**Driverless outdoor pallet carrier, 2,000 kg**

**Who and why**
- Factories move pallets between buildings with a fork truck and driver. They want a driverless flat-bed vehicle for that run.
- We build to order for single customers, about 50 vehicles a year. Some will ask for another superstructure, so the load bed must be exchangeable.

**Load**
- 2,000 kg on one plastic pallet, 1,200 x 1,200 mm and 120 ± 3 mm high, set down by fork truck. Two fork openings, 490 x 83 mm. The load leaves a 60 mm rim free.
- The pallet, laden or empty, stays put in an emergency stop.

**Driving**
- At least 12 km/h on level paving, and 8° ramps up to 50 m long with full load, including stopping and restarting.
- Turns within a 5 m radius, measured over the body.
- 30 km in an eight-hour shift; recharged within 10 hours.
- 72 V supply, 7.5 kW rated drive.

**Limits**
- Length 3.1 m; width 2.2 m at any steering angle.
- Load surface no higher than 1.05 m, laden or empty.
- Ground clearance 100 mm, standing laden.
- Empty mass 1,200 kg without pallet.

**Surroundings and safety**
- Outdoors all year, in rain: IP44.
- People walk in its path: ISO 3691-4. It must stop and hold when power fails.
- A dead vehicle can be towed from either end with the site's 3.25 t shackles (19 mm pin).

**Cost and making**
- Middle-priced: sound and repairable comes before cheap.
- Our trade is sheet metal, welding and machining. The press brake bends up to 1.25 m, and this volume cannot pay for press or casting tools.

## Design

I start with weight. Payload, a 28 kg pallet and a vehicle I guess at 1,054 kg make 3,082 kg, or 7.6 kN on each wheel. An 8° ramp takes 3,082 x 9.81 x sin 8° = 4.2 kN, and rolling at a coefficient of 0.025 adds 0.75 kN, so I need 5.0 kN of pull. The other hard cases are a bump at twice the static load, steering at standstill under full load, and an emergency stop with a person ahead.

**Driving and turning three tonnes**

Skid steering would save the steering gear. But turning on the spot drags four tyres sideways, each 0.89 m from the middle: 0.7 x 30 kN x 0.89 m = 18.7 kN m. Over a track of 1.49 m that is 12.5 kN forward on one side and 12.5 kN back on the other. Two tyres grip only 10.5 kN, so the wheels would spin, and it wears tyres on every bend. So the front wheels steer and the rear axle drives.

Two hub motors would each need 5.0 kN x 0.295 m / 2 = 740 N m. One bought transaxle does it: a 7.5 kW motor, 22:1 reduction and a differential. At its peak of 95 N m it pulls 95 x 22 x 0.95 / 0.295 = 6.7 kN. Its spring brake holds 100 x 22 / 0.295 = 7.5 kN at the ground, so the vehicle parks itself when power fails. At 3,000 rpm it runs 15 km/h.

The axle tubes are 100 x 4.5 mm. The wheel load acts 265 mm outside the trailing arm: 7.6 x 0.265 = 2.0 kN m on 30.9 cm³ gives 65 MPa, and 130 MPa on a bump. Hexagon half shafts float inside the tubes and carry torque only.

Two separately hinged trailing arms would twist the axle whenever one wheel climbs. I join the arms with a yoke, hang the yoke on one ball, and hold the axle sideways with a Panhard rod. It then swings and rolls ±3.5° without straining the gear case. The front has double wishbones, and all four corners share one coil-over damper and one hub design.

A rack and pinion turns the front wheels. The servo gives 3.2 N m x 64 x 0.92 = 188 N m, which on a 25.5 mm pitch radius is 7.4 kN. I estimate 500 N m at each kingpin when standing laden. Straight ahead that takes 2 x 500 / 0.145 = 6.9 kN. At full lock the inner wheel's lever shrinks to 64 mm and the demand rises to about 11 kN, which is all the servo's 280 N m peak can give. So near full lock the vehicle should be rolling while it steers. Whether rolling eases it enough stays open: the kingpin torque must be measured before release, and a bigger servo fitted if it doesn't.

**A bed that comes off**

A plain steel deck plate 10 mm thick, taken as a simple beam between posts 1,120 mm apart, would sag about 11 mm under the pallet. One of 20 mm would sag 1.4 mm, but weigh 1.7 x 2.74 x 0.02 x 7,850 = 730 kg and break the mass limit. Instead, 3 mm sheet lies on box-section ribs and stringers. The pallet's middle runner puts about half the load on the middle stringer: 8.2 N/mm over 1,070 mm is 1.17 kN m, or 125 MPa in 40 x 80 x 2. The sheet comes in three lengths, because the brake cannot bend the whole deck; the seams are welded and ground.

Eight M16 bolts from below hold the deck on turned posts. They have play all round, and shims make up the heights, so another superstructure needs only the same eight pads.

The posts pass through the main rails, 50 x 100 mm. Walls of 3 mm would leave 12.3 cm³ at each 32 mm hole. Just behind the battery bay a rail works alone. There a rear spring pushes up with 28 x 110 + 23.1 x 285 = 9.7 kN, 200 mm behind a post: 1.9 kN m, or 158 MPa. Twice that on a bump would be 316 MPa, which S355 takes with little to spare. A welded hole needs more, so the rails have 5 mm walls: 17.2 cm³ and 226 MPa, for 19 kg more. The rear axle's ball pushes at 255 mm above the ground, far below the rails, and the battery needs something to hang from. So I add a lower frame with posts and diagonals, which turns each side of the bay into a truss about 440 mm deep. The battery hangs in that space and the electrical box sits above it.

**Keeping the pallet still**

The emergency brake stops at 0.35 g; to allow for a harsher grab I design for 0.55 g. Three anti-slip strips under the runners, at a friction of 0.6, hold 2,000 x 9.81 x 0.6 = 11.8 kN against 10.8 kN. An empty pallet could hop off, so two power clamps at opposite edges each press about 1 kN on the rim. Fixed corner stops would be cheaper, but they hold nothing down and get in the fork driver's way. A toggle lets a 1,200 N cylinder do the work, and a polyurethane buffer takes up pallets from 117 to 123 mm. The toggle ends 5° short of dead centre, so the cylinder's own brake keeps it shut.

**Seeing feet, not just pallets**

Two scanners in diagonal recesses under the deck would be neat, but they look out 763 mm above the ground and miss anyone lying down. They stay, for what overhangs at deck height. Four more hang under the ends and sills, scanning at 155 mm laden and about 195 mm empty, each inside a 20 mm steel skid.

On any stop signal a stored-pressure unit brakes all four wheels at 0.35 g. From 15 km/h that takes 4.2 x 0.25 = 1.05 m of delay and 4.2² / (2 x 3.43) = 2.6 m of braking, about 4 m with allowances. The front and rear scanners see 5 m.

**Skin and making**

Moulded panels would need tools that 50 vehicles cannot repay. The shell is laser-cut and bent 5052 aluminium, with no bend over 1.14 m, TIG-welded as one piece and held by ten screws. It repeats after half a turn, so most sheets serve twice. The slot trays are plastic, vacuum-formed over a simple mould, and the lamp lenses are laser-cut acrylic. Most frame members are sawn box section, lugs and bulkheads are cut plate, and hubs and posts are turned. The steering housing and clamp shells are milled from 6061. Pivot holes are reamed through the welded frame, because welding would pull them out of line; shims take up what remains.

**Cables, assembly, service**

Cables leave the electrical box through 34 glands. Leads to the rear axle hang in loops. Those to the front wheels follow the upper wishbone and cross on the kingpin's axis, so steering only twists them.

The frame is welded first, then the rear axle, steering and front corners go on, then box, wheels, shell and deck. The battery and the belly plate come last, from below. Wheels, brakes, dampers and ball joints are reached through the arches.

**Check against the brief**

- Payload 2,000 kg: yield met where worked out above, with 226 MPa at a rail's hole on a bump against 355. Fatigue of the welds and the strength of the front wishbones must be worked out before release; a bump test is to follow.
- Set down by fork truck: not shown. As drawn, the fork openings face the vehicle's ends, 770 mm in; from the sides it would be 250. The buyer must say whether his forks reach that far; if not, the pallet must lie a quarter turn round, with strips and stringers worked out anew.
- Pallet held: met by calculation. The clamps' least force, 0.5 kN each, adds 0.6 kN of friction: 12.4 kN against 10.8 laden, 0.6 against 0.15 empty; friction in the wet to be tested.
- Speed: met, 15 km/h. The safety controller allows 10 km/h on ramps and about 7 km/h at full lock.
- 8° ramp: pull met, 6.7 kN against 5.0. At 10 km/h it draws about 220 A of the battery's one-minute 250 A, and 50 m takes 18 s. Motor heating to be tested.
- Turning: met, 3.9 to 4.3 m over the front corner. The two wheels do not agree on one centre, so the tyres scrub a little at lock.
- 30 km: 0.75 kN x 30 km / 0.8 = 7.8 kWh, plus about 2.4 for electronics, from 14.4 kWh. To be tested.
- Recharge: 200 Ah at the socket's 30 A is 6.7 hours before taper; met with a charger of that size, which is not part of the vehicle.
- 72 V and 7.5 kW: met.
- Length: met, 2.76 m over the key. Width: met, 1.70 m straight and about 1.93 m across the tyres at full lock.
- Load surface: met, 892 mm laden and about 932 empty.
- Clearance: met, 124 mm under the tow eyes.
- Mass: met by estimate, 1,054 kg, or 1,082 with the pallet, before the sensors still to come. The vehicle must be weighed.
- IP44: to be tested.
- All year outdoors: open. The LiFePO4 battery must not be charged below 0 °C and has no heater; one must be added, or charging kept to a frost-free place.
- ISO 3691-4: missed, as long as the wedges below are open and the swinging tyres uncovered; to be assessed after that.
- Stop and hold without power: met in principle by stored pressure and the spring brake, which holds 7.5 kN against 4.2 on the ramp; to be tested.
- Towing: not met until the kit that goes with each vehicle is drawn and its bar worked out. Two eyes with 22 mm holes at each end take the 19 mm pin, and a locked knob frees the parking brake. The servo's holding brake keeps a dead vehicle's steering locked, though, so on its own wheels it could only be towed along the line or curve it stopped on. Freeing that brake would not make wheels on upright kingpins follow, so the front tyres ride on two castor dollies, and a rigid A-shaped bar is pinned to both eyes of the end that leads. The kit holds these and a jack. With the centre of mass taken 1.2 m up, a front tyre presses with up to 7.6 + 4.2 x 1.2 / (2 x 1.78) = 9.0 kN on the laden ramp; each dolly is rated 12 kN. If the dollies roll at a coefficient of 0.1, the pull is up to 4.2 + 0.3 + 1.8 = 6.3 kN, and a single 3.25 t shackle carries 32. Without power the brake unit's stored pressure would also keep the rear wheels clamped, so the unit has a hand valve that lets the pressure go and springs shut. A second locked knob, at the front right corner, opens it, and only once the vehicle is hitched. Pull, valve and dollies to be tested on a ramp before the first delivery.
- Exchangeable bed: met, eight bolts and the clamp plugs.
- Cost: not costed; parts and hours must be priced before release.

I know these weak spots. At foot height the scanners leave a wedge unseen beside each tyre, up to about 80 mm wide at two of them and 270 mm at the other two. The front tyres swing outside the body at lock. Either could cost someone a foot, so before release more sensing must close the wedges and cover the swinging tyres, within the 2.2 m. Which sensors do it, where they sit clear of tyres and spray, and how early they must stop the vehicle has still to be worked out. Changing the 150 kg battery needs a pit or wheel lifts. The wishbone pins can only be drawn with the shell off.

The model that follows has neither this sensing nor the towing kit, whose bar has still to be drawn; the release waits for both.

design.py (build123d, millimetres) builds the pieces and their assembly, and ends with product, the parts list, where each made piece names the folder of its shop programs. Its other words: bodies: what moves as one, the first standing still; joins: how the copies of a body hold; joints: a tree, each at 0 in the pose drawn; stops: copies that meet at the end of a range; loops: pins that close a linkage; couples: gears, screws, belts and cables; rolls: how it runs on the floor; springs: their two ends; cables: drawn only; order: each copy with the way it comes from, and how far; show: about six seconds of the product at work; along: threaded on before the wire is fixed; carries: the load of its use; yearly: how many are made in a year; spec: the ratings, loads, sizes and flows of such a product; drives: what moves each axis; tools: tool points with their payload. Part 1 of 5:

FILE: design.py
"""Outdoor pallet carrier, 2,000 kg: steered front wheels, driven rear axle, exchangeable deck with two power clamps."""

import itertools
import math

from build123d import *

# x runs across, y toward the rear; body and deck repeat after half a turn about z, but for the places of the clamps.

# Body shell
HALF_W, HALF_L, CORNER = 850, 1370, 50
BODY_BOTTOM, BODY_TOP = 175, 700
SKIN, THIN, LINER_T, SOFFIT_T = 2, 1.5, 1.2, 1  # outer skins, inner sheets, wheel-houses, the deck's underside
EDGE_BREAK = 0.3  # brushed on the open edges of what is too large to tumble; with edge=0 a sheet is as it is cut
ARCH_TOP, ARCH_END_TOP, ARCH_END_FOOT, ARCH_MID_FOOT, ARCH_LEAN = 630, 1145, 1268, 470, 0.4
STEP_TOP, STEP_FOOT, STEP_X, SILL_LIP = 425, 380, 790, 12
LINER_X, LINER_FOOT, LINER_LEAN, LINER_ROOF, LINER_ROOF_END, LINER_END, LINER_KNEE = 535, 455, 0.33, 650, 1161, 1278, 440  # room for the tyre at full lock and full bump
STOP_POCKET, STOP_FOOT, STOP_TOP = 100, 570, 668
STOP_Z = (STOP_FOOT + STOP_TOP) / 2
SLOT_L, SLOT_H, SLOT_DEEP, SLOT_MID, SLOT_PITCH = 1486, 102, 20, 390, 139
SLOT_ZS = [SLOT_MID + k * SLOT_PITCH for k in (1, 0, -1)]
TRAY_T, TRAY_RIM, TRAY_DRAFT, TRAY_R = 3.2, 16, 3, 3  # wall as drawn out from 4 mm sheet
BUTTON_HOLE, BUTTON_PITCH = 22.5, 97  # IEC 60947-5-1 22 mm operators
BUTTON_XS = [(k - 1.5) * BUTTON_PITCH for k in range(4)]
CAMERA_W, CAMERA_H, CAMERA_D, CAMERA_SCREWS = 90, 25, 25, [(-22.5, 0), (22.5, 0)]
CHARGE_X, CHARGE_HOLE = 300, 25
ISOLATOR_X, ISOLATOR_HOLE, RELEASE_X, RELEASE_HOLE = 420, 50, -690, 16.5  # main switch; the hand releases of parking brake and brake unit, in reach from beside the vehicle
HAND_VALVE = (105, 12)  # on the brake unit: its place across, and its end from the mounting face
CONTACTS_D, CONTACTS_L, CONTACTS_SIDE, CONTACTS_SOCKET = 40, 44, 30, 6  # the sealed housing behind each button
END_SILL, END_SILL_L = (35, 4), 1590  # stiffens an end panel's lower edge
BAND_X, BAND_Y, BAND_R, NOTCH_X, NOTCH_Y = 775, 1335, 100, 560, 680
BAND_GAP = 3  # under the deck, which stands on its posts alone
LEDGE_X, LEDGE_Y, LEDGE_LAP = 700, 1215, 30  # inner edges of the body's top
LAMP_Z, LAMP_H, LAMP_T, LAMP_LAP = 717, 24, 8, 5
END_LAMP, END_LAMP_XS = 300, (-218, 454)
SIDE_LAMP, SIDE_LAMP_YS = 510, (-945, 165)
SCANNER_AT, SCANNER_SCREWS, SCANNER_PAD = (-640, -1060), [(x, y) for x in (-30, 30) for y in (-62, 62)], (90, 150, 8)
SCANNER_H, PATH_SCANNER_H, SCAN_DEPTH, SCANNER_PLUG = 76, 96, 21, (42, 18)  # the beam runs so far short of the cap; the plug's place at the back
SCAN_Z, SILL_SCANNER_AT = 155, (-670, -340)  # a scanner hangs under each end and each sill; they scan 155 above the ground laden, 195 empty (ISO 3691-4)
GUARD_T, GUARD_TOP, GUARD_NOSE, GUARD_BACK, GUARD_HALF, GUARD_NECK = 20, 148, -67, 61, 95, 8  # a skid round each hanging scanner, on two cheeks that stand behind its view
BAND_HOLE, BAND_HOLE_Z, SCANNER_LEAD_Y, ANTENNA_Y = 16, 745, -920, -780

# Deck and pallet
DECK_BOTTOM, DECK_NOSE, DECK_EDGE, DECK_TOP, DECK_T = 790, 820, 840, 890, 3
DECK_FLAT_X, DECK_FLAT_Y = 775, 1195
DECK_SEAM = 560  # three lengths that fit the brake, welded and ground flush
PALLET, PALLET_H, FORK_W, FORK_H, FORK_X = 1200, 120, 490, 83, 295
GRIP_W, GRIP_T, GRIP_XS = 100, 2, (-550, 0, 550)  # under the pallet's runners: friction 0.6 against the 0.55 g of the hardest stop
PALLET_TOP = GRIP_T + PALLET_H

# Wheels
AXLE_Y, WHEEL_X, WHEEL_R, TYRE_W = 890, 745, 295, 195
RIM_R, RIM_SEAT, RIM_FACE, SPOKES = 216, 50, 80, 15  # 17 inch rim, offset 50
WHEEL_PCD, WHEEL_BOLTS, WHEEL_PILOT, WHEEL_PITCH = 114.3, 5, 67, 1.5  # 5 x 114.3 car hub, bolts M12 x 1.5
WHEEL_CONE, WHEEL_CONE_Z = [(7, -5 / math.tan(math.radians(30))), (12, 0)], RIM_SEAT + 15  # the bolts' 60 degree seat

WHEEL_HOLES = [(WHEEL_PCD / 2 * math.cos(k * math.tau / WHEEL_BOLTS), WHEEL_PCD / 2 * math.sin(k * math.tau / WHEEL_BOLTS)) for k in range(WHEEL_BOLTS)]

# Clamps: y points from the arm's pivot at the pallet, z up from the deck
CLAMP_XS, CLAMP_Y = (485, 425), 672  # front, rear
CLAMP_W, CLAMP_BACK, CLAMP_FRONT, CLAMP_SHOULDER, CLAMP_H, CLAMP_PIVOT = 50, -82, 34, 140, 172, 108
CLAMP_OUTLINE = [(CLAMP_BACK, 0, 1), (CLAMP_FRONT, 0, 1), (CLAMP_FRONT, 150, 10), (16, CLAMP_H, 10), (-56, CLAMP_H, 6), (CLAMP_BACK, CLAMP_SHOULDER, 6)]
CLAMP_WINDOW, CLAMP_SIGHT = (85, 135, 3, 6), (39, 46, 3.5)  # from, to, deep and wide in each shell; from, to, wide: they show the cassette's lamps
ARM_T, ARM_HUB, ARM_TIP, ARM_HIGH, BRIDGE = 8, 24, 116, 31, (40, 20)
PAD_D, PAD_T, PAD_STUD, PAD_SQUEEZE = 40, 24, 18, 6  # each pad presses with 1 kN; with 0.5 to 1.5 kN on pallets of 117 to 123
ARM_X, BRIDGE_Y, BRIDGE_Z = CLAMP_W / 2 + 1, ARM_TIP - BRIDGE[0] / 2, PALLET_TOP + PAD_T - PAD_SQUEEZE + BRIDGE[1] / 2
BRIDGE_SCREWS, BRIDGE_THREAD = [(-10, 0), (10, 0)], 14
CASSETTE, CASSETTE_NOSE, CASSETTE_SCREWS = (48, 14, 25), 18, [(-18, 12), (18, 12)]
BLADE_BACK, BLADE_FRONT, BLADE_TOP, BLADE_PLAY = -77, -68.5, 147, 0.2  # the cassette's blade holds a sensor 2 behind the rod's eye at each end of the stroke
CRANK, CRANK_T, CRANK_SHUT, LINK, LINK_T, LINK_DROP, CLAMP_SWING = 45, 12, 120, 33, 5, 5, 90  # toggle, 5 degrees short of dead centre
CRANK_PIN = (CRANK * math.cos(math.radians(CRANK_SHUT)), CLAMP_PIVOT + CRANK * math.sin(math.radians(CRANK_SHUT)))
SLIDER = (CRANK_PIN[0] - LINK * math.cos(math.radians(LINK_DROP)), CRANK_PIN[1] - LINK * math.sin(math.radians(LINK_DROP)))
CLAMP_STROKE, DOWEL_D, SLIDE_W, SLIDE_FLAT, SLIDE_T = 87, 10, 16, 10, 6
POCKET_X, GROOVE_X, SHAFT_HEX, SHAFT_SQUARE = 11.6, 18, 22, 14
CLAMP_POCKET = [(-69, -12, 7), (-41, -12, 7), (-41, 50, 7), (24, 84, 7), (24, 125, 7), (-8, 163, 7), (-54, 163, 7), (-69, 150, 7)]
SHELL_SCREWS, FOOT_SCREWS = [(16, 152), *[(y, z) for y in (-32, 6) for z in (14, 45)]], [(x, y) for x in (-12.5, 12.5) for y in (-20, 18)]
CYLINDER_SCREWS, CYLINDER_L, DOUBLER_T = [(x, y) for x in (-24, 24) for y in (-18, 18)], 162, 10
CLAMP_HOLES = [(26, [(0, SLIDER[0])]), (9, FOOT_SCREWS), (10, [(0, CLAMP_BACK - CASSETTE[1] / 2)])]

# Frame of box sections (wide, high, wall)
RAIL, ANCHOR, BEAM, STRUT, BRACE, RIB, STRINGER, YOKE = (50, 100, 5), (50, 100, 3), (50, 50, 5), (50, 50, 3), (40, 40, 3), (50, 80, 2.5), (40, 80, 2), (50, 100, 4)
TUBE = BEAM[0]
FRAME_TOP, FRAME_BOTTOM = BODY_TOP - THIN, 180
RAIL_X, RAIL_BOTTOM, END_BEAM_Y, BAY_Y, TIE_X, OUTRIGGER_END = 480, FRAME_TOP - RAIL[1], 1240, 420, 235, 772
BAY_FLOOR, BRACE_FOOT, BRACE_HEAD = FRAME_BOTTOM + TUBE, 35, 360
SHELL_SCREW_XS, SHELL_SCREW_X, BOX_SCREW_XS = (-400, 0, 400), 725, [190 * k for k in range(-2, 3)]
COVER_SCREW, COVER_HOLE = 5, 6.5  # hold shell, belly plate and electrical box to the tapped beams
BELLY_X, BELLY_T, BELLY_SCREW_YS = 770, 3, (-350, 0, 350)
PLATE, HEAVY, KNUCKLE_T = 8, 12, 20  # lugs and bulkheads; flanges; knuckles
BULKHEAD_Y, BULKHEAD_WINDOW = 185, (300, 430, 560)
BULKHEAD_RIB, RIB_FOOT, RIB_HEAD, GUSSET, GUSSET_Z = (PLATE, 45), 245, 470, (70, 100), 187  # lead the wishbones' thrust from the bulkheads into ties and rails
TOW_IN, TOW_Z, TOW_R, TOW_HOLE, TOW_LAP = 98, 150, 26, 22, 35  # two eyes under each end take a 3.25 t shackle (pin 19), lower than the body's edge and out of the scanners' view
REAR_BRACE, REAR_BRACE_Z, REAR_BRACE_Y = (30, 3), 258, 830  # round tube: its foot on an end post, its head under a rail
# The body interface: eight M16. Posts and pads are welded in mating jigs; the bolts leave 2.5 of play all round, and shims make up the heights.
POST_YS, POST_TOP, POST_FOOT, POST_D, POST_SEAT, POST_BORE, POST_PILOT = (560, 1150), 779, 587, 45, 32, 21, 26
DECK_SHIM, DECK_WASHER, DECK_PAD_H, DECK_SOCKET = 1, 3, 27, 32
RIB_X, STRINGER_XS = 768, (-565, 0, 565)
POST_H, POST_SPIGOT = POST_TOP - POST_FOOT, POST_SEAT / 2 - 0.1
POST_PROFILE = [(POST_BORE / 2, 0), (POST_SPIGOT - 0.5, 0), (POST_SPIGOT, 0.5), (POST_SPIGOT, FRAME_TOP - POST_FOOT), (POST_D / 2, FRAME_TOP - POST_FOOT), (POST_D / 2, POST_H),
                (POST_PILOT / 2, POST_H), (POST_PILOT / 2, POST_H + 4), (POST_PILOT / 2 - 1, POST_H + 5), (POST_BORE / 2, POST_H + 5)]
DECK_PAD_PROFILE = [(DECK_SOCKET / 2 + 1, 0), (POST_D / 2, 0), (POST_D / 2, DECK_PAD_H), (8, DECK_PAD_H), (8, 5), (DECK_SOCKET / 2, 5), (DECK_SOCKET / 2, 1)]

# Suspension at the laden ride height; empty, the vehicle stands some 40 higher
LOWER_X, LOWER_Z, LOWER_T, UPPER_X, UPPER_Z, KING_X, TRAVEL, DROOP = 300, 215, 20, 400, 416, 650, 40, 60
PIN_D, BUSH_OD, BUSH_FLANGE, SLEEVE_D, SLEEVE_L = 20, 23, 1.5, 40, 44
SHIM, FLAG_T, FLAG_REACH = 1.4, 4, 34  # the shims are chosen to the welded frame for 0.2 of end play; a flag holds each pin by one end
SLEEVE_Y = BULKHEAD_Y - SHIM - 0.1 - BUSH_FLANGE - SLEEVE_L / 2
BALL_HOLE, BALL_SCREW_Y, BALL_RISE, BALL_STUD, STUD_D, STUD_TAPER = 46, 36, 3, 26, 19, 1 / 8  # the studs' taper, by its large end
LOWER_BALL, UPPER_BALL = LOWER_Z - LOWER_T / 2 + BALL_RISE, UPPER_Z - HEAVY / 2 + BALL_RISE
LUG_H, EYE_L, EYE_BOLT, DAMPER_X = 35, 28, 16, 560
FORK_SHIM = 1  # each welded fork stands 2 wider than what goes into it; shims, chosen to the fork as it is, fill the gaps before the bolts are drawn up
EYE_GAP = EYE_L + 2 * FORK_SHIM
DAMPER_FOOT, DAMPER_HEAD = LOWER_Z + LOWER_T / 2 + LUG_H, RAIL_BOTTOM - LUG_H
DAMPER_L, DAMPER_LEAN = math.hypot(DAMPER_X - RAIL_X, DAMPER_HEAD - DAMPER_FOOT), math.degrees(math.atan2(DAMPER_X - RAIL_X, DAMPER_HEAD - DAMPER_FOOT))
DAMPER_BUMP, DAMPER_REBOUND, SEAT_LOW, SEAT_HIGH, COIL_D, COIL_WIRE, COIL_TURNS = 30, 45, 50, 45, 88, 18, 7
EYE_BALL, EYE_D, EYE_W, PIVOT_RING = 29, 40, 18, (35, 12)  # ISO 12240-1 spherical bearings, size 20
# The rear axle's arms are joined by a yoke, which hangs on one ball; a Panhard rod holds the axle sideways. So it swings and rolls freely.
SWING_Y, SWING_Z, SWING, ROLL, REAR_DAMPER_Y = 500, 255, (-6.5, 9.5), 3.5, 760  # bump and droop, in degrees
YOKE_Y, YOKE_PLATE, YOKE_SCREWS, PIVOT_T = 615, (108, 112), [(y, z) for y in (-40, 40) for z in (-42, 42)], 10
WEB_L, WEB_Z, CHEEK, CHEEK_HALF = 270, 205, (EYE_GAP + PLATE) / 2, 62  # the web joins the two cheeks of a trailing arm
PANHARD_Y, PANHARD_Z, PANHARD_END = 970, 315, 42
PANHARD_EYES = [(RAIL_X - CHEEK - PLATE / 2 - LUG_H, PANHARD_Y), (TUBE / 2 + LUG_H - TIE_X, END_BEAM_Y)]  # on the axle, on the frame
PANHARD_L = math.dist(*PANHARD_EYES)

# Hubs: z points outward from the tyre's middle plane
DISC_D, DISC_HAT, HUB_FLANGE, HOUSING_FACE, HOUSING_PCD, AXLE_TUBE = 280, 6, 14, -25, 132, (100, 4.5)
HUB_FACE, CONE_T, CONE_OUT, CONE_IN, HALF_SHAFT = RIM_SEAT - DISC_HAT, 20, 17, -42, 25  # ISO 355 bearings 32010 X; hexagon across flats
HUB_THREAD, HUB_END, CONE_SEAT, CUP_SEAT, HUB_BORE = (50, 1.5), -55, 25.008, 39.98, 90.1  # ISO 2982 locknut KMK 10; radii of the seats, k6 and P7
CALIPER_SCREWS, UPRIGHT_X = [(-42, -105), (42, -105)], WHEEL_X + HOUSING_FACE - KNUCKLE_T
AXLE_PLATE_T, AXLE_FLANGE_T, TUBE_SEAT = 19, 14, (AXLE_TUBE[0] + 0.4, 3)  # the tube stands in a recess at each end
HUB_PROFILE = [(12.25, HUB_END), (23.8, HUB_END), (25, HUB_END + 1.2), (25, CONE_IN + 1), (CONE_SEAT, CONE_IN + 2), (CONE_SEAT, CONE_OUT, 1), (29, CONE_OUT), (30, CONE_OUT + 2), (30, HUB_FACE - HUB_FLANGE, 2),
               (75, HUB_FACE - HUB_FLANGE), (75, HUB_FACE), (33.45, HUB_FACE), (33.45, 59), (32.45, 60), (15.5, 60), (15, 59), (15, 3), (12.25, 0)]
HOUSING_PROFILE = [(40.5, -45), (44.2, -45), (44.9, -44), (44.9, HOUSING_FACE), (80, HOUSING_FACE), (80, HOUSING_FACE + HEAVY), (50, HOUSING_FACE + HEAVY), (50, 26), (49, 27), (40.5, 27),
                   (CUP_SEAT, 26), (CUP_SEAT, CONE_OUT - CONE_T), (36, CONE_OUT - CONE_T), (36, CONE_IN + CONE_T), (CUP_SEAT, CONE_IN + CONE_T), (CUP_SEAT, -44)]

# Transaxle: two helical stages and a bevel differential; y and z from the axle line
CASE_X, COUNTER_AT, MOTOR_AT, FIRST_STAGE, SECOND_STAGE, MOTOR_D = 110, (-116, 31), (-184, 99), 5, 4.4, 190
MOTOR_L, BRAKE_L, HALF_SHAFT_IN, HALF_SHAFT_OUT, AXLE_FLANGE, RELEASE_LEVER = 230, 90, 46, WHEEL_X + 49, 164, 150
MONITOR, MONITOR_AT = (30, 24, 22), (-25, -50)  # on the parking brake's end face

# Steering: x along the rack, y toward the bulkhead, z from the rack's axis
RACK_Y, RACK_Z, RACK_D, RACK_TRAVEL, RACK_GAPS, RACK_FLAT = 145, 310, 35, 78, 21, 100
MODULE, TEETH, BACKLASH, RACK_PITCH_Y, GEAR_FACE, STEER_RATIO = 3, 17, 0.2, -9.5, 32, 64  # the rack's teeth stand on a flat: 24 wide at their tips, 29 at the pitch line
PINION_R, PINION_Y = MODULE * TEETH / 2, RACK_PITCH_Y - MODULE * TEETH / 2
TIE_IN, TIE_OUT, TIE_ROD, GUIDE_X, GUIDE_W, GUIDE_FRONT, GUIDE_SHIM = 350, 615, 165, 225, 40, -32, 1  # the shims are chosen to the welded bulkhead so that the rack runs free
RACK_STOP, STOP_WASHER = 79.5, (17, 50, 3)  # just past the controller's limit, the ISO 7093 washer under an inner joint meets the face of its guide
RACK_END = GUIDE_X + GUIDE_W / 2 + RACK_STOP
AXIAL_SEAT, AXIAL_THREAD = TIE_IN - RACK_END - STOP_WASHER[2], 20
GEAR_BOX_X, GEAR_BOX_FRONT, GEAR_BOX_BACK, GEAR_BOX_LOW, GEAR_BOX_TOP = 50, -85, BULKHEAD_Y - RACK_Y, -45, 50
RACK_BORE, RACK_ROOM, COVER_TUBE, COVER_SEAT, MOUNT_Z, MOUNT_X = 45, 38, (50, 3), 6, 33, 32
GUIDE_BACK, COVER_BORE, HOUSING_THREAD, SMALL_THREAD = GEAR_BOX_BACK - GUIDE_SHIM, COVER_TUBE[0] + 0.3, 20, 10
SADDLE_BORE, SADDLE_FRONT, SADDLE_BACK, SADDLE_PLAY, SADDLE_RECESS = 28.5, 13.5, 25, 0.1, (25.5, 1)  # a sprung saddle behind the mesh backs the rack
PLUG_THREAD, PLUG_L, PLUG_ACCESS = (30, 1.5), 12, 24
GEAR_BOX_SCREWS = [(x, z) for x in (-MOUNT_X, MOUNT_X) for z in (-MOUNT_Z, MOUNT_Z)]
GEAR_BOX_DOWELS, DOWEL_L, DOWEL_SEAT = [(0, -MOUNT_Z), (0, MOUNT_Z)], 22, 15  # the dowels carry the rack's thrust into the bulkhead
UPPER_RACE, LOWER_RACE, SERVO_PILOT, SERVO_PCD, SERVO_H, SERVO_L, SENSOR_SCREWS = 30, -41, 80, 100, 128, 185, [(-33, 0), (33, 0)]
PINION_BORES = [(SERVO_PILOT + 0.1, 46), (61.98, UPPER_RACE), (59, LOWER_RACE + 15), (51.98, LOWER_RACE), (46, GEAR_BOX_LOW)]  # diameter, floor; N7 seats of ISO 15 bearings 6206 and 6205
KEY_W, KEY_H, KEY_L, KEY_Z, KEY_SEAT, PINION_FOOT = 8, 7, 56, 80, 10, -55  # DIN 6885
PINION_PROFILE = [(0, PINION_FOOT), (4.5, PINION_FOOT), (5, PINION_FOOT + 0.5), (5, LOWER_RACE - 1), (11.9, LOWER_RACE - 1), (12.506, LOWER_RACE), (12.506, LOWER_RACE + 15), (15.5, LOWER_RACE + 15),
                  (15.5, -GEAR_FACE / 2), (PINION_R + MODULE, -GEAR_FACE / 2), (PINION_R + MODULE, GEAR_FACE / 2), (18, GEAR_FACE / 2), (18, UPPER_RACE), (15.006, UPPER_RACE), (15.006, 46),
                  (14.006, 47), (14.006, 110), (13, 111), (0, 111)]

# Battery and electrical box
BATTERY, BATTERY_SCREWS = (860, 690, 250), [(x, y) for x in (-300, 300) for y in (-368, 368)]
BATTERY_LUG, BATTERY_PLUGS, PAD_TIP = (70, 36, 6), (-210, 10, 80, 34), 18  # the pack hangs under its pads, which end 5 short of its case; plug block: from, to, long, high
BATTERY_Z = BAY_FLOOR - HEAVY - BATTERY_LUG[2]
BOX_X, BOX_Y, BOX_FLOOR, BOX_T, ENTRY_Z, ENTRY_DROP, ENTRY_PITCH = 400, 365, 543, 3, 606, 34, 55
LID_Y, LID_SKIRT, LID_GAP, GASKET_T, GASKET_W, GASKET_Y = 392, 40, 4, 6, 12, 407  # spacers let the closed-cell foam be squeezed by a third
BOX_RIM, BOX_TOP, LOOM_Z = BAY_Y + TUBE / 2, FRAME_TOP + BOX_T, 665
ENTRY_CABLES = {-1: {**dict(enumerate((7, 5, 7, 5, 7, 5, 5, 12, 5, 5, 7, 7, 5))), 1.5: 7, 2.5: 5, 4.5: 5, 8.5: 7},  # by place in the front (-1) and the rear (1) wall; half places lie in a lower row
                1: {**dict(enumerate((5, 7, 7, 5, 12, 7, 5, 12, 12, 12, 12, 7, 7))), 3.5: 7, 8.5: 5, 10.5: 7, 11.5: 5}}
ENTRY_AT = {k / 2: ((k / 2 - 6) * ENTRY_PITCH, ENTRY_Z - k % 2 * ENTRY_DROP) for k in range(25)}
ENTRY_HOLES = [(*ENTRY_AT[k], end, cable) for end in ENTRY_CABLES for k, cable in ENTRY_CABLES[end].items()]
GLANDS, GLAND_THREAD = {5: (12, 15, 21), 7: (12, 15, 21), 12: (20, 25, 27)}, 11  # by cable: thread, spanner, height
VENT, VENT_AT = (12, 17, 8), ENTRY_AT[5.5]  # pressure vent in the front wall: thread, spanner, height
CLINCH_HOLE, STANDOFF_HOLE = 6.4, 4.2
UNITS = {"Inverter": (165, 170, 230, 200, 90), "Fuse holder": (-110, 240, 50, 100, 80), "Contactor": (-110, 90, 70, 70, 80), "Converter": (-280, 160, 120, 200, 55),
         "Steering drive": (280, -170, 100, 160, 50), "Computer": (90, -170, 160, 180, 55), "Safety controller": (-103, -170, 150, 120, 60), "Tilt sensor": (-100, -30, 50, 70, 30)}  # x, y, wide, long, high
UNIT_FOOT, SOCKET_H, SOCKET_IN, SINK_H, FAN_L = 4, 6, 18, 50, 28
BOARD, BOARD_CORNER, BOARD_AT, BOARD_RISE, BOARD_HOLES = (160, 110, 1.6), 3, (-280, -170), 7, [(x, y) for x in (-74, 0, 74) for y in (-49, 49)]
BOARD_PLUGS = {"power": (-52, 48), "stop": (-68, 12), "bus": (-24, 48), "rear clamp": (24, 48), "lamps": (52, 48), "buttons": (-52, -48), "front clamp": (-22, -48)}
REAMED, BROACHED, SLIDING, FLOATING = 0.03, 0.05, 0.1, 0.15  # play of a reamed eye on its pin, of a broached hole on a fixed shaft, of a slide, and of a half shaft across its flats
PRESSED = 0.02  # a reamed hole under its dowel; a bush has this much a side over its seat
PITCH = {3: 0.5, 4: 0.7, 5: 0.8, 6: 1, 8: 1.25, 10: 1.5, 12: 1.75, 14: 2, 16: 2}  # ISO 261


BASE = (Align.CENTER, Align.CENTER, Align.MIN)
TURNS = [Rot(0, 0, 0), Rot(0, 0, 180)]


def shape(points, plane=Plane.XY, r=0):
    """A closed outline; a third number at a corner, or r for all, rounds it."""
    with BuildSketch(plane) as outline:
        Polygon(*[p[:2] for p in points], align=None)
        for p in points:
            if radius := (p[2] if len(p) > 2 else r):
                fillet(outline.vertices().sort_by_distance((*p[:2], 0))[0], radius)
    return outline.sketch


def spin(profile):
    """Revolves a half section of (radius, z) about z."""
    revolve(shape(profile, Plane.XZ), Axis.Z)


def rod(d, z0, z1, at=((0, 0),), plane=Plane.XY, mode=Mode.ADD):
    with Locations(*[plane * Pos(*p, z0) for p in at]):
        Cylinder(d / 2, z1 - z0, align=BASE, mode=mode)


def drill(d, z0, z1, at=((0, 0),), plane=Plane.XY):
    rod(d, z0, z1, at, plane, Mode.SUBTRACT)


def tap(d, depth, at, plane):
    """Blind threads from the plane downward, each drilled three pitches deeper."""
    drill(d, -depth, 0, at, plane)
    drill(core(d), -depth - 3 * PITCH[d], 0, at, plane)


def core(d):
    return math.ceil(round((d - PITCH[d]) * 10, 3)) / 10


def block(x0, x1, y0, y1, z0, z1, mode=Mode.ADD):
    with Locations((x0, y0, z0)):
        Box(x1 - x0, y1 - y0, z1 - z0, align=Align.MIN, mode=mode)


def circle(pcd, count, start=0):
    return [(pcd / 2 * math.cos(a), pcd / 2 * math.sin(a)) for a in (math.radians(start + 360 * k / count) for k in range(count))]


def folded(plane, path, t, radii=None):
    """Bent sheet, t thick to the left of path. Each corner is (u, v, from, to): its place in the plane and its reach along the normal."""
    at = [plane.from_local_coords(p[:2]) for p in path]
    n, radii = plane.z_dir, radii or {}
    ways = [(b - a).normalized() for a, b in zip(at, at[1:])]
    turns = [0, *(math.atan2(a.cross(b).dot(n), a.dot(b)) for a, b in zip(ways, ways[1:])), 0]
    arcs = [radii.get(k, t) + t * (turn > 0) for k, turn in enumerate(turns)]
    backs = [r * math.tan(abs(turn) / 2) for r, turn in zip(arcs, turns)]
    with BuildPart() as sheet:
        for k, way in enumerate(ways):
            a, b, left = at[k] + way * backs[k], at[k + 1] - way * backs[k + 1], n.cross(way)
            edge = [b + n * path[k + 1][2], b + n * path[k + 1][3]]
            extrude(Face(Wire.make_polygon([a + n * path[k][3], a + n * path[k][2], *edge])), t, left)
            if abs(turn := turns[k + 1]) > 1e-6:
                side = math.copysign(1, turn)
                revolve(Face(Wire.make_polygon([*edge, edge[1] + left * t, edge[0] + left * t])), Axis(b + left * side * arcs[k + 1], n * side), math.degrees(abs(turn)))
    return sheet.part


def cut_edges(sheet, t):
    """The edges of a sheet's cut faces that run along its two sides, each with its cut face."""
    across = lambda edge: abs(edge.length - t) < 1e-3
    return {edge: face for face in sheet.faces() if any(map(across, face.edges())) for edge in face.edges() if not across(edge)}


def break_edges(sheet, t, size, welded=lambda at: False):
    """An edge in the root of a corner weld stays as it is cut; welded tells it by its middle."""
    if size:
        chamfer([edge for edge in cut_edges(sheet, t) if not welded(edge.center())], size)


def arch_mid(z):
    """The y of the arch's edge that lies toward the middle of the vehicle."""
    return ARCH_MID_FOOT + ARCH_LEAN * (z - BODY_BOTTOM)


# ---- Body shell: aluminium sheet, welded, ground flush and coated as one, each colour through its own mask; z is the height above the floor

def make_side_panel(edge=EDGE_BREAK):
    step = STEP_X - HALF_W
    section = [(step - SILL_LIP, BODY_BOTTOM), (step, BODY_BOTTOM), (step, STEP_FOOT), (0, STEP_TOP), (0, BODY_TOP)]
    with BuildPart() as panel:
        add(folded(Plane.XZ, [(x, z, -arch_mid(z), arch_mid(z)) for x, z in section], SKIN))
        for line, cut in cut_edges(panel, SKIN).items():
            if edge and line.geom_type == GeomType.LINE:
                extrude(shape(circle(2 * edge, 4), Plane(line @ 0, cut.normal_at(), line % 0)), line.length, line % 0, mode=Mode.SUBTRACT)
    return panel.part


def fender(hand):
    """Corner facet and the skin round one arch, about the corner of the plan; hand 1 runs toward +y."""
    back = CORNER - SKIN / 2
    path = [(-back, hand * (CORNER - back)), (0, hand * CORNER), (0, hand * (HALF_L - arch_mid(ARCH_TOP)))][::hand]
    arch = [(ARCH_END_FOOT, BODY_BOTTOM), (ARCH_END_TOP, ARCH_TOP), (arch_mid(ARCH_TOP), ARCH_TOP), (arch_mid(BODY_TOP), BODY_TOP), (0, BODY_TOP), (0, BODY_BOTTOM)]
    with BuildPart() as skin:
        add(folded(Plane.XY, [(*p, BODY_BOTTOM, BODY_TOP) for p in path], SKIN))
        extrude(shape([(hand * (HALF_L - y), z) for y, z in arch], Plane.YZ), 2 * SKIN, both=True, mode=Mode.SUBTRACT)
    return skin.part


def make_fender(edge=EDGE_BREAK):
    with BuildPart() as skin:
        add(fender(-1))
        break_edges(skin, SKIN, edge)
    return skin.part


def make_stop_fender(edge=EDGE_BREAK):
    with BuildPart() as skin:
        add(fender(1))
        block(-STOP_POCKET, 1, -1, STOP_POCKET, STOP_FOOT, STOP_TOP, Mode.SUBTRACT)
        break_edges(skin, SKIN, edge)
    return skin.part


def make_stop_pocket():
    """A channel across the corner, z outward from the face that carries the button."""
    half, depth, high = STOP_POCKET * math.sqrt(0.5), (STOP_POCKET - CORNER) * math.sqrt(0.5) - SKIN, (STOP_TOP - STOP_FOOT) / 2
    root, tip = half - 3 * SKIN, half - depth - SKIN * math.sqrt(2) - 0.1
    with BuildPart() as pocket:
        add(folded(Plane.YZ, [(high, depth, -tip, tip), (high, 0, -root, root), (-high, 0, -root, root), (-high, depth, -tip, tip)], SKIN))
        drill(BUTTON_HOLE, -SKIN, 0)
    return pocket.part


def make_end_panel(edge=EDGE_BREAK):
    half, pocket = HALF_W - CORNER, HALF_W - STOP_POCKET
    with BuildPart() as panel:
        extrude(shape([(-half, BODY_BOTTOM), (half, BODY_BOTTOM), (half, STOP_FOOT), (pocket, STOP_FOOT), (pocket, STOP_TOP), (half, STOP_TOP), (half, BODY_TOP), (-half, BODY_TOP)], Plane.XZ), -SKIN)
        with BuildSketch(Plane.XZ):
            with Locations(*[(0, z) for z in SLOT_ZS]):
                SlotOverall(SLOT_L, SLOT_H)
        extrude(amount=-SKIN, mode=Mode.SUBTRACT)
        break_edges(panel, SKIN, edge, welded=lambda at: abs(at.X) > half - SKIN and at.Y > SKIN / 2)
    return panel.part


def make_end_sill():
    with BuildPart() as sill:
        Box(END_SILL_L, *END_SILL)
    return sill.part


def tray_room(wall):
    """The trough of a slot tray, widened by wall; the rim's face lies at z = 0 and the trough below it."""
    lean = (SLOT_DEEP - SKIN) * math.tan(math.radians(TRAY_DRAFT))
    with BuildPart() as room:
        for z, grow in ((-wall, wall), (SKIN - SLOT_DEEP - wall, wall - lean)):
            with BuildSketch(Plane.XY.offset(z)):
                SlotOverall(SLOT_L + 2 * grow, SLOT_H + 2 * grow)
        loft(ruled=True)
        fillet(room.edges().group_by(Axis.Z)[0], TRAY_R + wall)
    return room.part


def make_slot_tray():
    with BuildPart() as tray:
        with BuildSketch():
            Rectangle(SLOT_L + 4 * TRAY_T, SLOT_H + 2 * TRAY_RIM)
        extrude(amount=-TRAY_T)
        add(tray_room(TRAY_T))
        fillet(tray.faces().filter_by(Plane.XY).sort_by(Axis.Z)[1].inner_wires()[0].edges(), TRAY_T / 2)
        add(tray_room(0), mode=Mode.SUBTRACT)
    return tray.part


TRAY_HOLES = {"control": [*[(x, BUTTON_HOLE) for x in BUTTON_XS], (RELEASE_X, RELEASE_HOLE)], "camera": [(0, 12), *[(x, 3.4) for x, _ in CAMERA_SCREWS]],
              "charge": [(CHARGE_X, CHARGE_HOLE), (ISOLATOR_X, ISOLATOR_HOLE), (RELEASE_X, RELEASE_HOLE)]}


def drilled_tray(kind):
    with BuildPart() as tray:
        add(make_slot_tray())
        for x, d in TRAY_HOLES[kind]:
            drill(d, -2 * SLOT_DEEP, 0, [(x, 0)])
    return tray.part


def make_control_tray():
    return drilled_tray("control")


def make_camera_tray():
    return drilled_tray("camera")


def make_charge_tray():
    return drilled_tray("charge")


def liner(hand, edge):
    """Wheel-house about the axle line; its outer edge follows the side's step. Hand 1 lies toward +y."""
    skin, step = HALF_W - SKIN - LINER_X, STEP_X - SKIN - LINER_X
    wall = [(LINER_FOOT + LINER_LEAN * (z - BODY_BOTTOM), z, x) for z, x in ((BODY_BOTTOM + 3 * SKIN, step), (STEP_FOOT + SKIN, step), (STEP_TOP + SKIN, skin), (LINER_ROOF, skin))]
    path = [*wall, (LINER_ROOF_END, LINER_ROOF, skin), (LINER_END, LINER_KNEE, skin), (LINER_END, BODY_BOTTOM, skin)]
    with BuildPart() as sheet:
        add(folded(Plane.YZ, [(hand * (y - AXLE_Y), z, 0, x) for y, z, x in path][::hand], LINER_T))
        break_edges(sheet, LINER_T, edge)
    return sheet.part


def make_liner_a(edge=EDGE_BREAK):
    return liner(1, edge)


def make_liner_b(edge=EDGE_BREAK):
    return liner(-1, edge)


def end_rim(inset):
    """Plan of the rim across one end and round the scanner's recess."""
    x, y, c = HALF_W - inset, HALF_L - inset, CORNER - inset * (2 - math.sqrt(2))
    return [(-x, c - y), (c - x, -y), (x - c, -y), (x, c - y), (x, -LEDGE_Y), (LEDGE_LAP - NOTCH_X, -LEDGE_Y), (LEDGE_LAP - NOTCH_X, LEDGE_LAP - NOTCH_Y), (-x, LEDGE_LAP - NOTCH_Y)]


def side_rim(inset):
    return [(LEDGE_X, -LEDGE_Y), (HALF_W - inset, -LEDGE_Y), (HALF_W - inset, NOTCH_Y - LEDGE_LAP), (LEDGE_X, NOTCH_Y - LEDGE_LAP)]


def make_end_ledge():
    with BuildPart() as ledge:
        extrude(shape([(x, y + HALF_L) for x, y in end_rim(SKIN)]), THIN)
        drill(COVER_HOLE, 0, THIN, [(x, HALF_L - END_BEAM_Y) for x in SHELL_SCREW_XS])
    return ledge.part


def make_side_ledge():
    with BuildPart() as ledge:
        extrude(shape([(x - HALF_W, y) for x, y in side_rim(SKIN)]), THIN)
        drill(COVER_HOLE, 0, THIN, [(SHELL_SCREW_X - HALF_W, y) for y in (-BAY_Y, BAY_Y)])
    return ledge.part


def make_end_band():
    """The recessed band across one end, with the inner wall of the scanner's recess; about the middle of its face."""
    high = DECK_BOTTOM - BAND_GAP - BODY_TOP
    with BuildPart() as band:
        add(folded(Plane.XY, [(-NOTCH_X, BAND_Y - NOTCH_Y, 0, high), (-NOTCH_X, 0, 0, high), (BAND_X - 1.5 * BAND_R, 0, 0, high)], THIN))
        with BuildSketch(Plane.XZ):
            with Locations(*[(x, LAMP_Z - BODY_TOP) for x in END_LAMP_XS]):
                SlotOverall(END_LAMP - 2 * LAMP_LAP, LAMP_H - 2 * LAMP_LAP)
        extrude(amount=-THIN, mode=Mode.SUBTRACT)
        drill(BAND_HOLE, -NOTCH_X, THIN - NOTCH_X, [(BAND_Y + y, BAND_HOLE_Z - BODY_TOP) for y in (SCANNER_LEAD_Y, ANTENNA_Y)], Plane.YZ)
    return band.part


def make_side_band():
    high = DECK_BOTTOM - BAND_GAP - BODY_TOP
    path = [(-1.5 * BAND_R, -BAND_Y), (0, -BAND_Y), (0, NOTCH_Y), (NOTCH_X - THIN - BAND_X, NOTCH_Y)]
    with BuildPart() as band:
        add(folded(Plane.XY, [(*p, 0, high) for p in path], THIN, {1: BAND_R}))
        with BuildSketch(Plane.YZ):
            with Locations(*[(y, LAMP_Z - BODY_TOP) for y in SIDE_LAMP_YS]):
                SlotOverall(SIDE_LAMP - 2 * LAMP_LAP, LAMP_H - 2 * LAMP_LAP)
        extrude(amount=-THIN, mode=Mode.SUBTRACT)
    return band.part


def lens(length):
    with BuildPart() as part:
        with BuildSketch():
            SlotOverall(length, LAMP_H)
        extrude(amount=LAMP_T)
    return part.part


def make_end_lens():
    return lens(END_LAMP)


def make_side_lens():
    return lens(SIDE_LAMP)


# ---- Deck: z is measured from its top

def deck_panel(start, flat_end, edge_end):
    section = [(HALF_W, DECK_BOTTOM, edge_end), (HALF_W, DECK_EDGE, edge_end), (DECK_FLAT_X, DECK_TOP, flat_end)]
    section += [(-x, z, end) for x, z, end in section[::-1]]
    return folded(Plane.XZ, [(x, z - DECK_TOP, start, end) for x, z, end in section], DECK_T)


def make_deck_middle(edge=EDGE_BREAK):
    with BuildPart() as panel:
        add(deck_panel(-DECK_SEAM, DECK_SEAM, DECK_SEAM))
        break_edges(panel, DECK_T, edge)
    return panel.part


def deck_end(clamp_x, edge):
    flange = HALF_L - CORNER - DECK_SEAM
    with BuildPart() as panel:
        add(deck_panel(0, DECK_FLAT_Y - DECK_SEAM, flange))
        break_edges(panel, DECK_T, edge, welded=lambda at: at.Y < DECK_T - flange and abs(at.X) < HALF_W - DECK_T / 2)
        for d, at in CLAMP_HOLES:
            drill(d, -DECK_T, 0, at, Plane((clamp_x, DECK_SEAM - CLAMP_Y, 0)))
    return panel.part


def make_front_deck_end(edge=EDGE_BREAK):
    return deck_end(CLAMP_XS[0], edge)


def make_rear_deck_end(edge=EDGE_BREAK):
    return deck_end(CLAMP_XS[1], edge)


NOSE_SLOPE = math.atan2(DECK_TOP - DECK_NOSE, HALF_L - DECK_FLAT_Y)


def make_deck_nose(edge=EDGE_BREAK):
    """The sloping plate; y runs up the slope to the edge of the flat top. Its edges stand back to leave a groove for the weld."""
    down = lambda y: (DECK_FLAT_Y - y) / math.cos(NOSE_SLOPE)
    half = [(HALF_W - CORNER - 1.3, down(HALF_L - DECK_T)), (HALF_W - 4.4, down(HALF_L - CORNER)), (DECK_FLAT_X - 3.6, -1.2)]
    with BuildPart() as plate:
        extrude(shape([*half, *[(-x, y) for x, y in half[::-1]]]), -DECK_T)
        break_edges(plate, DECK_T, edge)
    return plate.part


def make_deck_lip(edge=EDGE_BREAK):
    back = CORNER - DECK_T / 2
    half = [(HALF_W - CORNER, 0, 0, DECK_NOSE - DECK_BOTTOM + 1), (HALF_W - CORNER + back, back, 0, DECK_EDGE - DECK_BOTTOM - DECK_T)]
    with BuildPart() as lip:
        add(folded(Plane.XY, [*[(-x, *rest) for x, *rest in half[::-1]], *half], DECK_T))
        break_edges(lip, DECK_T, edge)
    return lip.part


def make_end_soffit():
    with BuildPart() as soffit:
        extrude(shape([(x, y + HALF_L) for x, y in end_rim(DECK_T)]), SOFFIT_T)
    return soffit.part


def make_side_soffit():
    with BuildPart() as soffit:
        extrude(shape([(x - HALF_W, y) for x, y in side_rim(DECK_T)]), SOFFIT_T)
    return soffit.part


def make_pallet():
    with BuildPart() as pallet:
        Box(PALLET, PALLET, PALLET_H, align=BASE)
        with Locations((-FORK_X, 0), (FORK_X, 0)):
            Box(FORK_W, PALLET, FORK_H, align=BASE, mode=Mode.SUBTRACT)
    return pallet.part


def make_grip_strip():
    with BuildPart() as strip:
        Box(GRIP_W, PALLET, GRIP_T, align=BASE)
    return strip.part


# ---- Wheels: z points outward from the tyre's middle plane

def make_tyre():
    w, lip = TYRE_W / 2, RIM_R + 17
    half = [(RIM_R, w - 12), (lip + 1, w - 12), (lip + 1, w - 2), (lip + 22, w + 2, 30), (WHEEL_R, w - 6, 22)]
    with BuildPart() as tyre:
        spin([*half, *[(r, -z, *rest) for r, z, *rest in half[::-1]]])
    return tyre.part


def make_rim():
    w, lip, well = TYRE_W / 2, RIM_R + 17, RIM_R - 6
    with BuildPart() as rim:
        spin([(well, 2 - w), (lip, 2 - w, 3), (lip, 12 - w), (RIM_R, 12 - w), (RIM_R, w - 12), (lip, w - 12), (lip, w - 2, 3), (lip - 9, w - 2, 3), (well, w - 22)])
        spin([(WHEEL_PILOT / 2 + 0.05, RIM_SEAT), (80, RIM_SEAT), (84, RIM_FACE - 12), (74, RIM_FACE), (WHEEL_PILOT / 2 - 3, RIM_FACE), (WHEEL_PILOT / 2 - 3, RIM_SEAT + 14), (WHEEL_PILOT / 2 + 0.05, RIM_SEAT + 14)])
        with BuildSketch(Plane.XZ, mode=Mode.PRIVATE) as side:
            with BuildLine():
                ThreePointArc((66, RIM_FACE - 1), (135, w + 2), (lip - 6, w - 5))
                Polyline((lip - 6, w - 5), (well + 2, w - 30), (130, w - 28), (76, RIM_SEAT + 4), (66, RIM_FACE - 1))
            make_face()
        spoke = extrude(side.sketch, 5, both=True, mode=Mode.PRIVATE)
        with PolarLocations(0, SPOKES):
            add(spoke)
        drill(2 * WHEEL_CONE[0][0], RIM_SEAT, w + 5, WHEEL_HOLES)
        drill(32, WHEEL_CONE_Z, w + 5, WHEEL_HOLES)
        with Locations(*[(*p, WHEEL_CONE_Z + WHEEL_CONE[0][1]) for p in WHEEL_HOLES]):
            Cone(WHEEL_CONE[0][0], WHEEL_CONE[1][0], -WHEEL_CONE[0][1], align=BASE, mode=Mode.SUBTRACT)
    return rim.part


def make_wheel_bolt():
    with BuildPart() as bolt:
        spin([(0, -35), (5.5, -35), (6, -34.5), (6, WHEEL_CONE[0][1]), *WHEEL_CONE, (12, 3), (0, 3)])
        hexagon(17, 3, 14)
    return bolt.part


# ---- Frame and deck ribs: sawn box sections along x

def box_tube(section, length):
    w, h, wall = section
    with BuildPart() as tube:
        with BuildSketch(Plane.YZ):
            RectangleRounded(w, h, 2 * wall)
            RectangleRounded(w - 2 * wall, h - 2 * wall, wall, mode=Mode.SUBTRACT)
        extrude(amount=length / 2, both=True)
    return tube.part


BRACE_LEAN = math.atan2(BRACE_HEAD - BRACE_FOOT, RAIL_BOTTOM - BAY_FLOOR)
RIB_LEAN = math.atan2(RIB_HEAD - RIB_FOOT, RAIL_BOTTOM - BAY_FLOOR)
TIE_END, YOKE_IN, YOKE_OUT = END_BEAM_Y - TUBE / 2, PIVOT_T + FORK_SHIM + HEAVY, RAIL_X + CHEEK + PLATE + 2
OUTRIGGER_X = (RAIL_X + TUBE / 2 + OUTRIGGER_END) / 2
TUBES = {  # section, length, places of the threads in the top wall
    "Main rail": (RAIL, 2 * END_BEAM_Y - TUBE, ()),
    "End beam": (BEAM, 2 * RAIL_X + TUBE, SHELL_SCREW_XS),
    "Cross beam": (BEAM, 2 * RAIL_X - TUBE, BOX_SCREW_XS),
    "Outrigger": (BEAM, OUTRIGGER_END - RAIL_X - TUBE / 2, (SHELL_SCREW_X - OUTRIGGER_X,)),
    "Bay sill": (BEAM, 2 * BAY_Y + TUBE, BELLY_SCREW_YS),
    "Bay cross": (STRUT, 2 * RAIL_X - TUBE, ()),
    "Bay post": (STRUT, RAIL_BOTTOM - BAY_FLOOR, ()),
    "Bay brace": (BRACE, (RAIL_BOTTOM - BAY_FLOOR) / math.cos(BRACE_LEAN), ()),
    "Front tie": (STRUT, TIE_END - BAY_Y - TUBE / 2, ()),
    "End post": (STRUT, FRAME_TOP - TUBE - BAY_FLOOR, ()),
    "Tow beam": (STRUT, 2 * TIE_X + TUBE, ()),
    "Anchor beam": (ANCHOR, 2 * RAIL_X - TUBE, ()),
    "Yoke tube": (YOKE, YOKE_OUT - YOKE_IN, ()),
    "Deck rib": (RIB, 2 * RIB_X, ()),
    "Long stringer": (STRINGER, 2 * POST_YS[0] - RIB[0], ()),
    "Short stringer": (STRINGER, POST_YS[1] - POST_YS[0] - RIB[0], ()),
}


def member(name):
    section, length, threads = TUBES[name]
    with BuildPart() as tube:
        add(box_tube(section, length))
        if threads:
            drill(COVER_SCREW, 0, section[1], [(x, 0) for x in threads])
    return tube.part


def open_member(name):
    """Its ends stay open under the vehicle, so their edges are broken."""
    with BuildPart() as tube:
        add(member(name))
        chamfer(tube.faces().filter_by(Plane.YZ).edges(), EDGE_BREAK)
    return tube.part


def make_main_rail():
    with BuildPart() as rail:
        add(member("Main rail"))
        drill(POST_SEAT, -RAIL[1], RAIL[1], [(s * y, 0) for y in POST_YS for s in (-1, 1)])
    return rail.part


def make_end_beam():
    return member("End beam")


def make_cross_beam():
    return member("Cross beam")


def make_outrigger():
    return member("Outrigger")


def make_bay_sill():
    return open_member("Bay sill")


def make_bay_cross():
    return member("Bay cross")


def make_bay_post():
    return member("Bay post")


def make_front_tie():
    return member("Front tie")


def make_end_post():
    return member("End post")


def make_tow_beam():
    return open_member("Tow beam")


def make_anchor_beam():
    return member("Anchor beam")


def make_yoke_tube():
    return member("Yoke tube")


def make_deck_rib():
    return member("Deck rib")


def make_long_stringer():
    return member("Long stringer")


def make_short_stringer():
    return member("Short stringer")


def make_bay_brace():
    half, mitre = TUBES["Bay brace"][1] / 2, BRACE[0] * math.tan(BRACE_LEAN)
    with BuildPart() as brace:
        add(box_tube(BRACE, 3 * half))
        extrude(shape([(-half - mitre, -BRACE[0]), (half - mitre, -BRACE[0]), (half + mitre, BRACE[0]), (mitre - half, BRACE[0])]), BRACE[1], both=True, mode=Mode.INTERSECT)
    return brace.part


REAR_BRACE_RUN = (RAIL_X - TIE_X, REAR_BRACE_Y - TIE_END, RAIL_BOTTOM - REAR_BRACE_Z)
REAR_BRACE_L = math.hypot(*REAR_BRACE_RUN)


def rear_brace_foot(side):
    """Where a rear brace stands on its end post; z runs along the tube."""
    along = Vector(side * REAR_BRACE_RUN[0], *REAR_BRACE_RUN[1:])
    return Location(Plane((side * TIE_X, TIE_END, REAR_BRACE_Z), along.cross(Axis.Y.direction), along))


def rear_brace_cuts():
    """The post's front face and the rail's underside, as the left brace meets them."""
    return [Plane(rear_brace_foot(1).inverse() * face.location) for face in (Plane.XZ.offset(-TIE_END), -Plane.XY.offset(RAIL_BOTTOM))]


def make_rear_brace():
    """Leads the pull of a rear eye, and the Panhard rod's thrust, up into a rail."""
    d, wall = REAR_BRACE
    with BuildPart() as brace:
        spin(band(d - 2 * wall, d, -d, REAR_BRACE_L + d))
        for cut in rear_brace_cuts():
            split(bisect_by=cut)
    return brace.part


def make_right_rear_brace():
    with BuildPart() as brace:
        mirror(make_rear_brace(), Plane.YZ)
    return brace.part


PIVOTS = [(s * x, z) for x, z in ((LOWER_X, LOWER_Z), (UPPER_X, UPPER_Z)) for s in (1, -1)]
FLAG_WAYS = (1, 1, -1, -1)  # up or down, away from the ribs
GUIDE_SCREWS = [(s * GUIDE_X, z) for s in (1, -1) for z in (MOUNT_Z, -MOUNT_Z)]

def make_bulkhead(edge=EDGE_BREAK):
    """Carries the four wishbone pins, and the steering gear or the brake unit; y is the height above the floor."""
    notch = TUBE / 2 + 0.2
    half = [(TIE_X - notch, FRAME_BOTTOM), (TIE_X - notch, BAY_FLOOR), (TIE_X + notch, BAY_FLOOR), (TIE_X + notch, FRAME_BOTTOM), (LOWER_X + 35, FRAME_BOTTOM, 20),
            (UPPER_X + 45, UPPER_Z, 40), (UPPER_X + 45, 500, 40), (RAIL_X + TUBE / 2, RAIL_BOTTOM - 25, 10), (RAIL_X + TUBE / 2, RAIL_BOTTOM)]
    x, low, high = BULKHEAD_WINDOW
    with BuildPart() as plate:
        extrude(shape([*half, *[(-p[0], *p[1:]) for p in half[::-1]]]), PLATE)
        with BuildSketch():
            with Locations((0, (low + high) / 2)):
                RectangleRounded(2 * x, high - low, 40)
            with GridLocations(GUIDE_X + MOUNT_X, 0, 2, 1), Locations((0, RACK_Z)):
                RectangleRounded(110, 150, 30)
        extrude(amount=PLATE, mode=Mode.SUBTRACT)
        break_edges(plate, PLATE, edge)
        drill(PIN_D + REAMED, 0, PLATE, PIVOTS)
        drill(8, 0, PLATE, [(x, z + up * FLAG_REACH) for (x, z), up in zip(PIVOTS, FLAG_WAYS)])
        drill(PLUG_ACCESS, 0, PLATE, [(0, RACK_Z)])
        drill(11, 0, PLATE, [(x, RACK_Z + z) for x, z in GEAR_BOX_SCREWS + GUIDE_SCREWS])
        drill(DOWEL_D + REAMED, 0, PLATE, [(x, RACK_Z + z) for x, z in GEAR_BOX_DOWELS])
    return plate.part


RIB_L = (RAIL_BOTTOM - BAY_FLOOR) / math.cos(RIB_LEAN)


def make_bulkhead_rib():
    """Stands on edge on a bulkhead, mitred to the tie below and the rail above."""
    t, mitre = BULKHEAD_RIB[0] / 2, BULKHEAD_RIB[0] / 2 * math.tan(RIB_LEAN)
    with BuildPart() as rib:
        extrude(shape([(-RIB_L / 2 - mitre, -t), (RIB_L / 2 - mitre, -t), (RIB_L / 2 + mitre, t), (mitre - RIB_L / 2, t)]), BULKHEAD_RIB[1] / 2, both=True)
    return rib.part


def make_bulkhead_gusset():
    """In the corner of tie and bulkhead, under a lower wishbone's pin."""
    with BuildPart() as gusset:
        extrude(shape([(0, 0), (GUSSET[0], 0), (GUSSET[0], 12), (12, GUSSET[1]), (0, GUSSET[1])]), PLATE / 2, both=True)
    return gusset.part


def make_tow_eye():
    """Stands on edge, hooked over a tow beam and lapped on its post; x runs from the beam's middle under the vehicle, y is the height above the floor."""
    face, heel, top, low = TUBE / 2, 2 * STRUT[2] - TUBE / 2, BAY_FLOOR + TOW_LAP, TOW_Z - TOW_R
    with BuildPart() as plate:
        extrude(shape([(heel, BAY_FLOOR), (face, BAY_FLOOR), (face, FRAME_BOTTOM), (TOW_IN - TOW_R, FRAME_BOTTOM, 10), (TOW_IN - TOW_R, low, TOW_R - 1), (TOW_IN + TOW_R, low, TOW_R - 1),
                       (TOW_IN + TOW_R, FRAME_BOTTOM, 30), (face, top, 10), (heel, top)]), HEAVY / 2, both=True)
        drill(TOW_HOLE, -HEAVY, HEAVY, [(TOW_IN, TOW_Z)])
    return plate.part


def make_edge_guard():
    """Clips over a bulkhead's top edge, where the cables lie on it."""
    half = BULKHEAD_WINDOW[0]
    with BuildPart() as guard:
        block(-half, half, -PLATE / 2 - 2, PLATE / 2 + 2, -14, 3)
        block(-half, half, -PLATE / 2, PLATE / 2, -14, 0, Mode.SUBTRACT)
    return guard.part


def make_damper_lug():
    with BuildPart() as lug:
        extrude(shape([(-TUBE / 2, -LUG_H), (TUBE / 2, -LUG_H), (21, 21, 19), (-21, 21, 19)]), PLATE / 2, both=True)
        drill(EYE_BOLT + 0.3, -PLATE, PLATE)
    return lug.part


def make_swing_lug():
    """Two of them take the rear axle's ball, on the anchor beam."""
    back = BAY_Y + TUBE / 2 - SWING_Y
    with BuildPart() as lug:
        extrude(shape([(back, FRAME_BOTTOM + 6 - SWING_Z), (26, -22, 20), (26, 22, 20), (back, BAY_FLOOR + RAIL[1] - 6 - SWING_Z)]), PLATE / 2, both=True)
        drill(EYE_BOLT + 0.3, -PLATE, PLATE)
    return lug.part


def make_battery_pad():
    with BuildPart() as pad:
        extrude(shape([(-40, BAY_Y - TUBE / 2 - BATTERY_SCREWS[-1][1]), (-40, -PAD_TIP, 10), (40, -PAD_TIP, 10), (40, BAY_Y - TUBE / 2 - BATTERY_SCREWS[-1][1])]), HEAVY)
        drill(10, 0, HEAVY)
    return pad.part


def make_deck_post():
    with BuildPart() as post:
        spin(POST_PROFILE)
    return post.part


def make_deck_pad():
    with BuildPart() as pad:
        spin(DECK_PAD_PROFILE)
    return pad.part


def make_deck_shim():
    return ring(band(32, 45, 0, DECK_SHIM))


def make_deck_washer():
    return ring(band(17, 30, 0, DECK_WASHER))
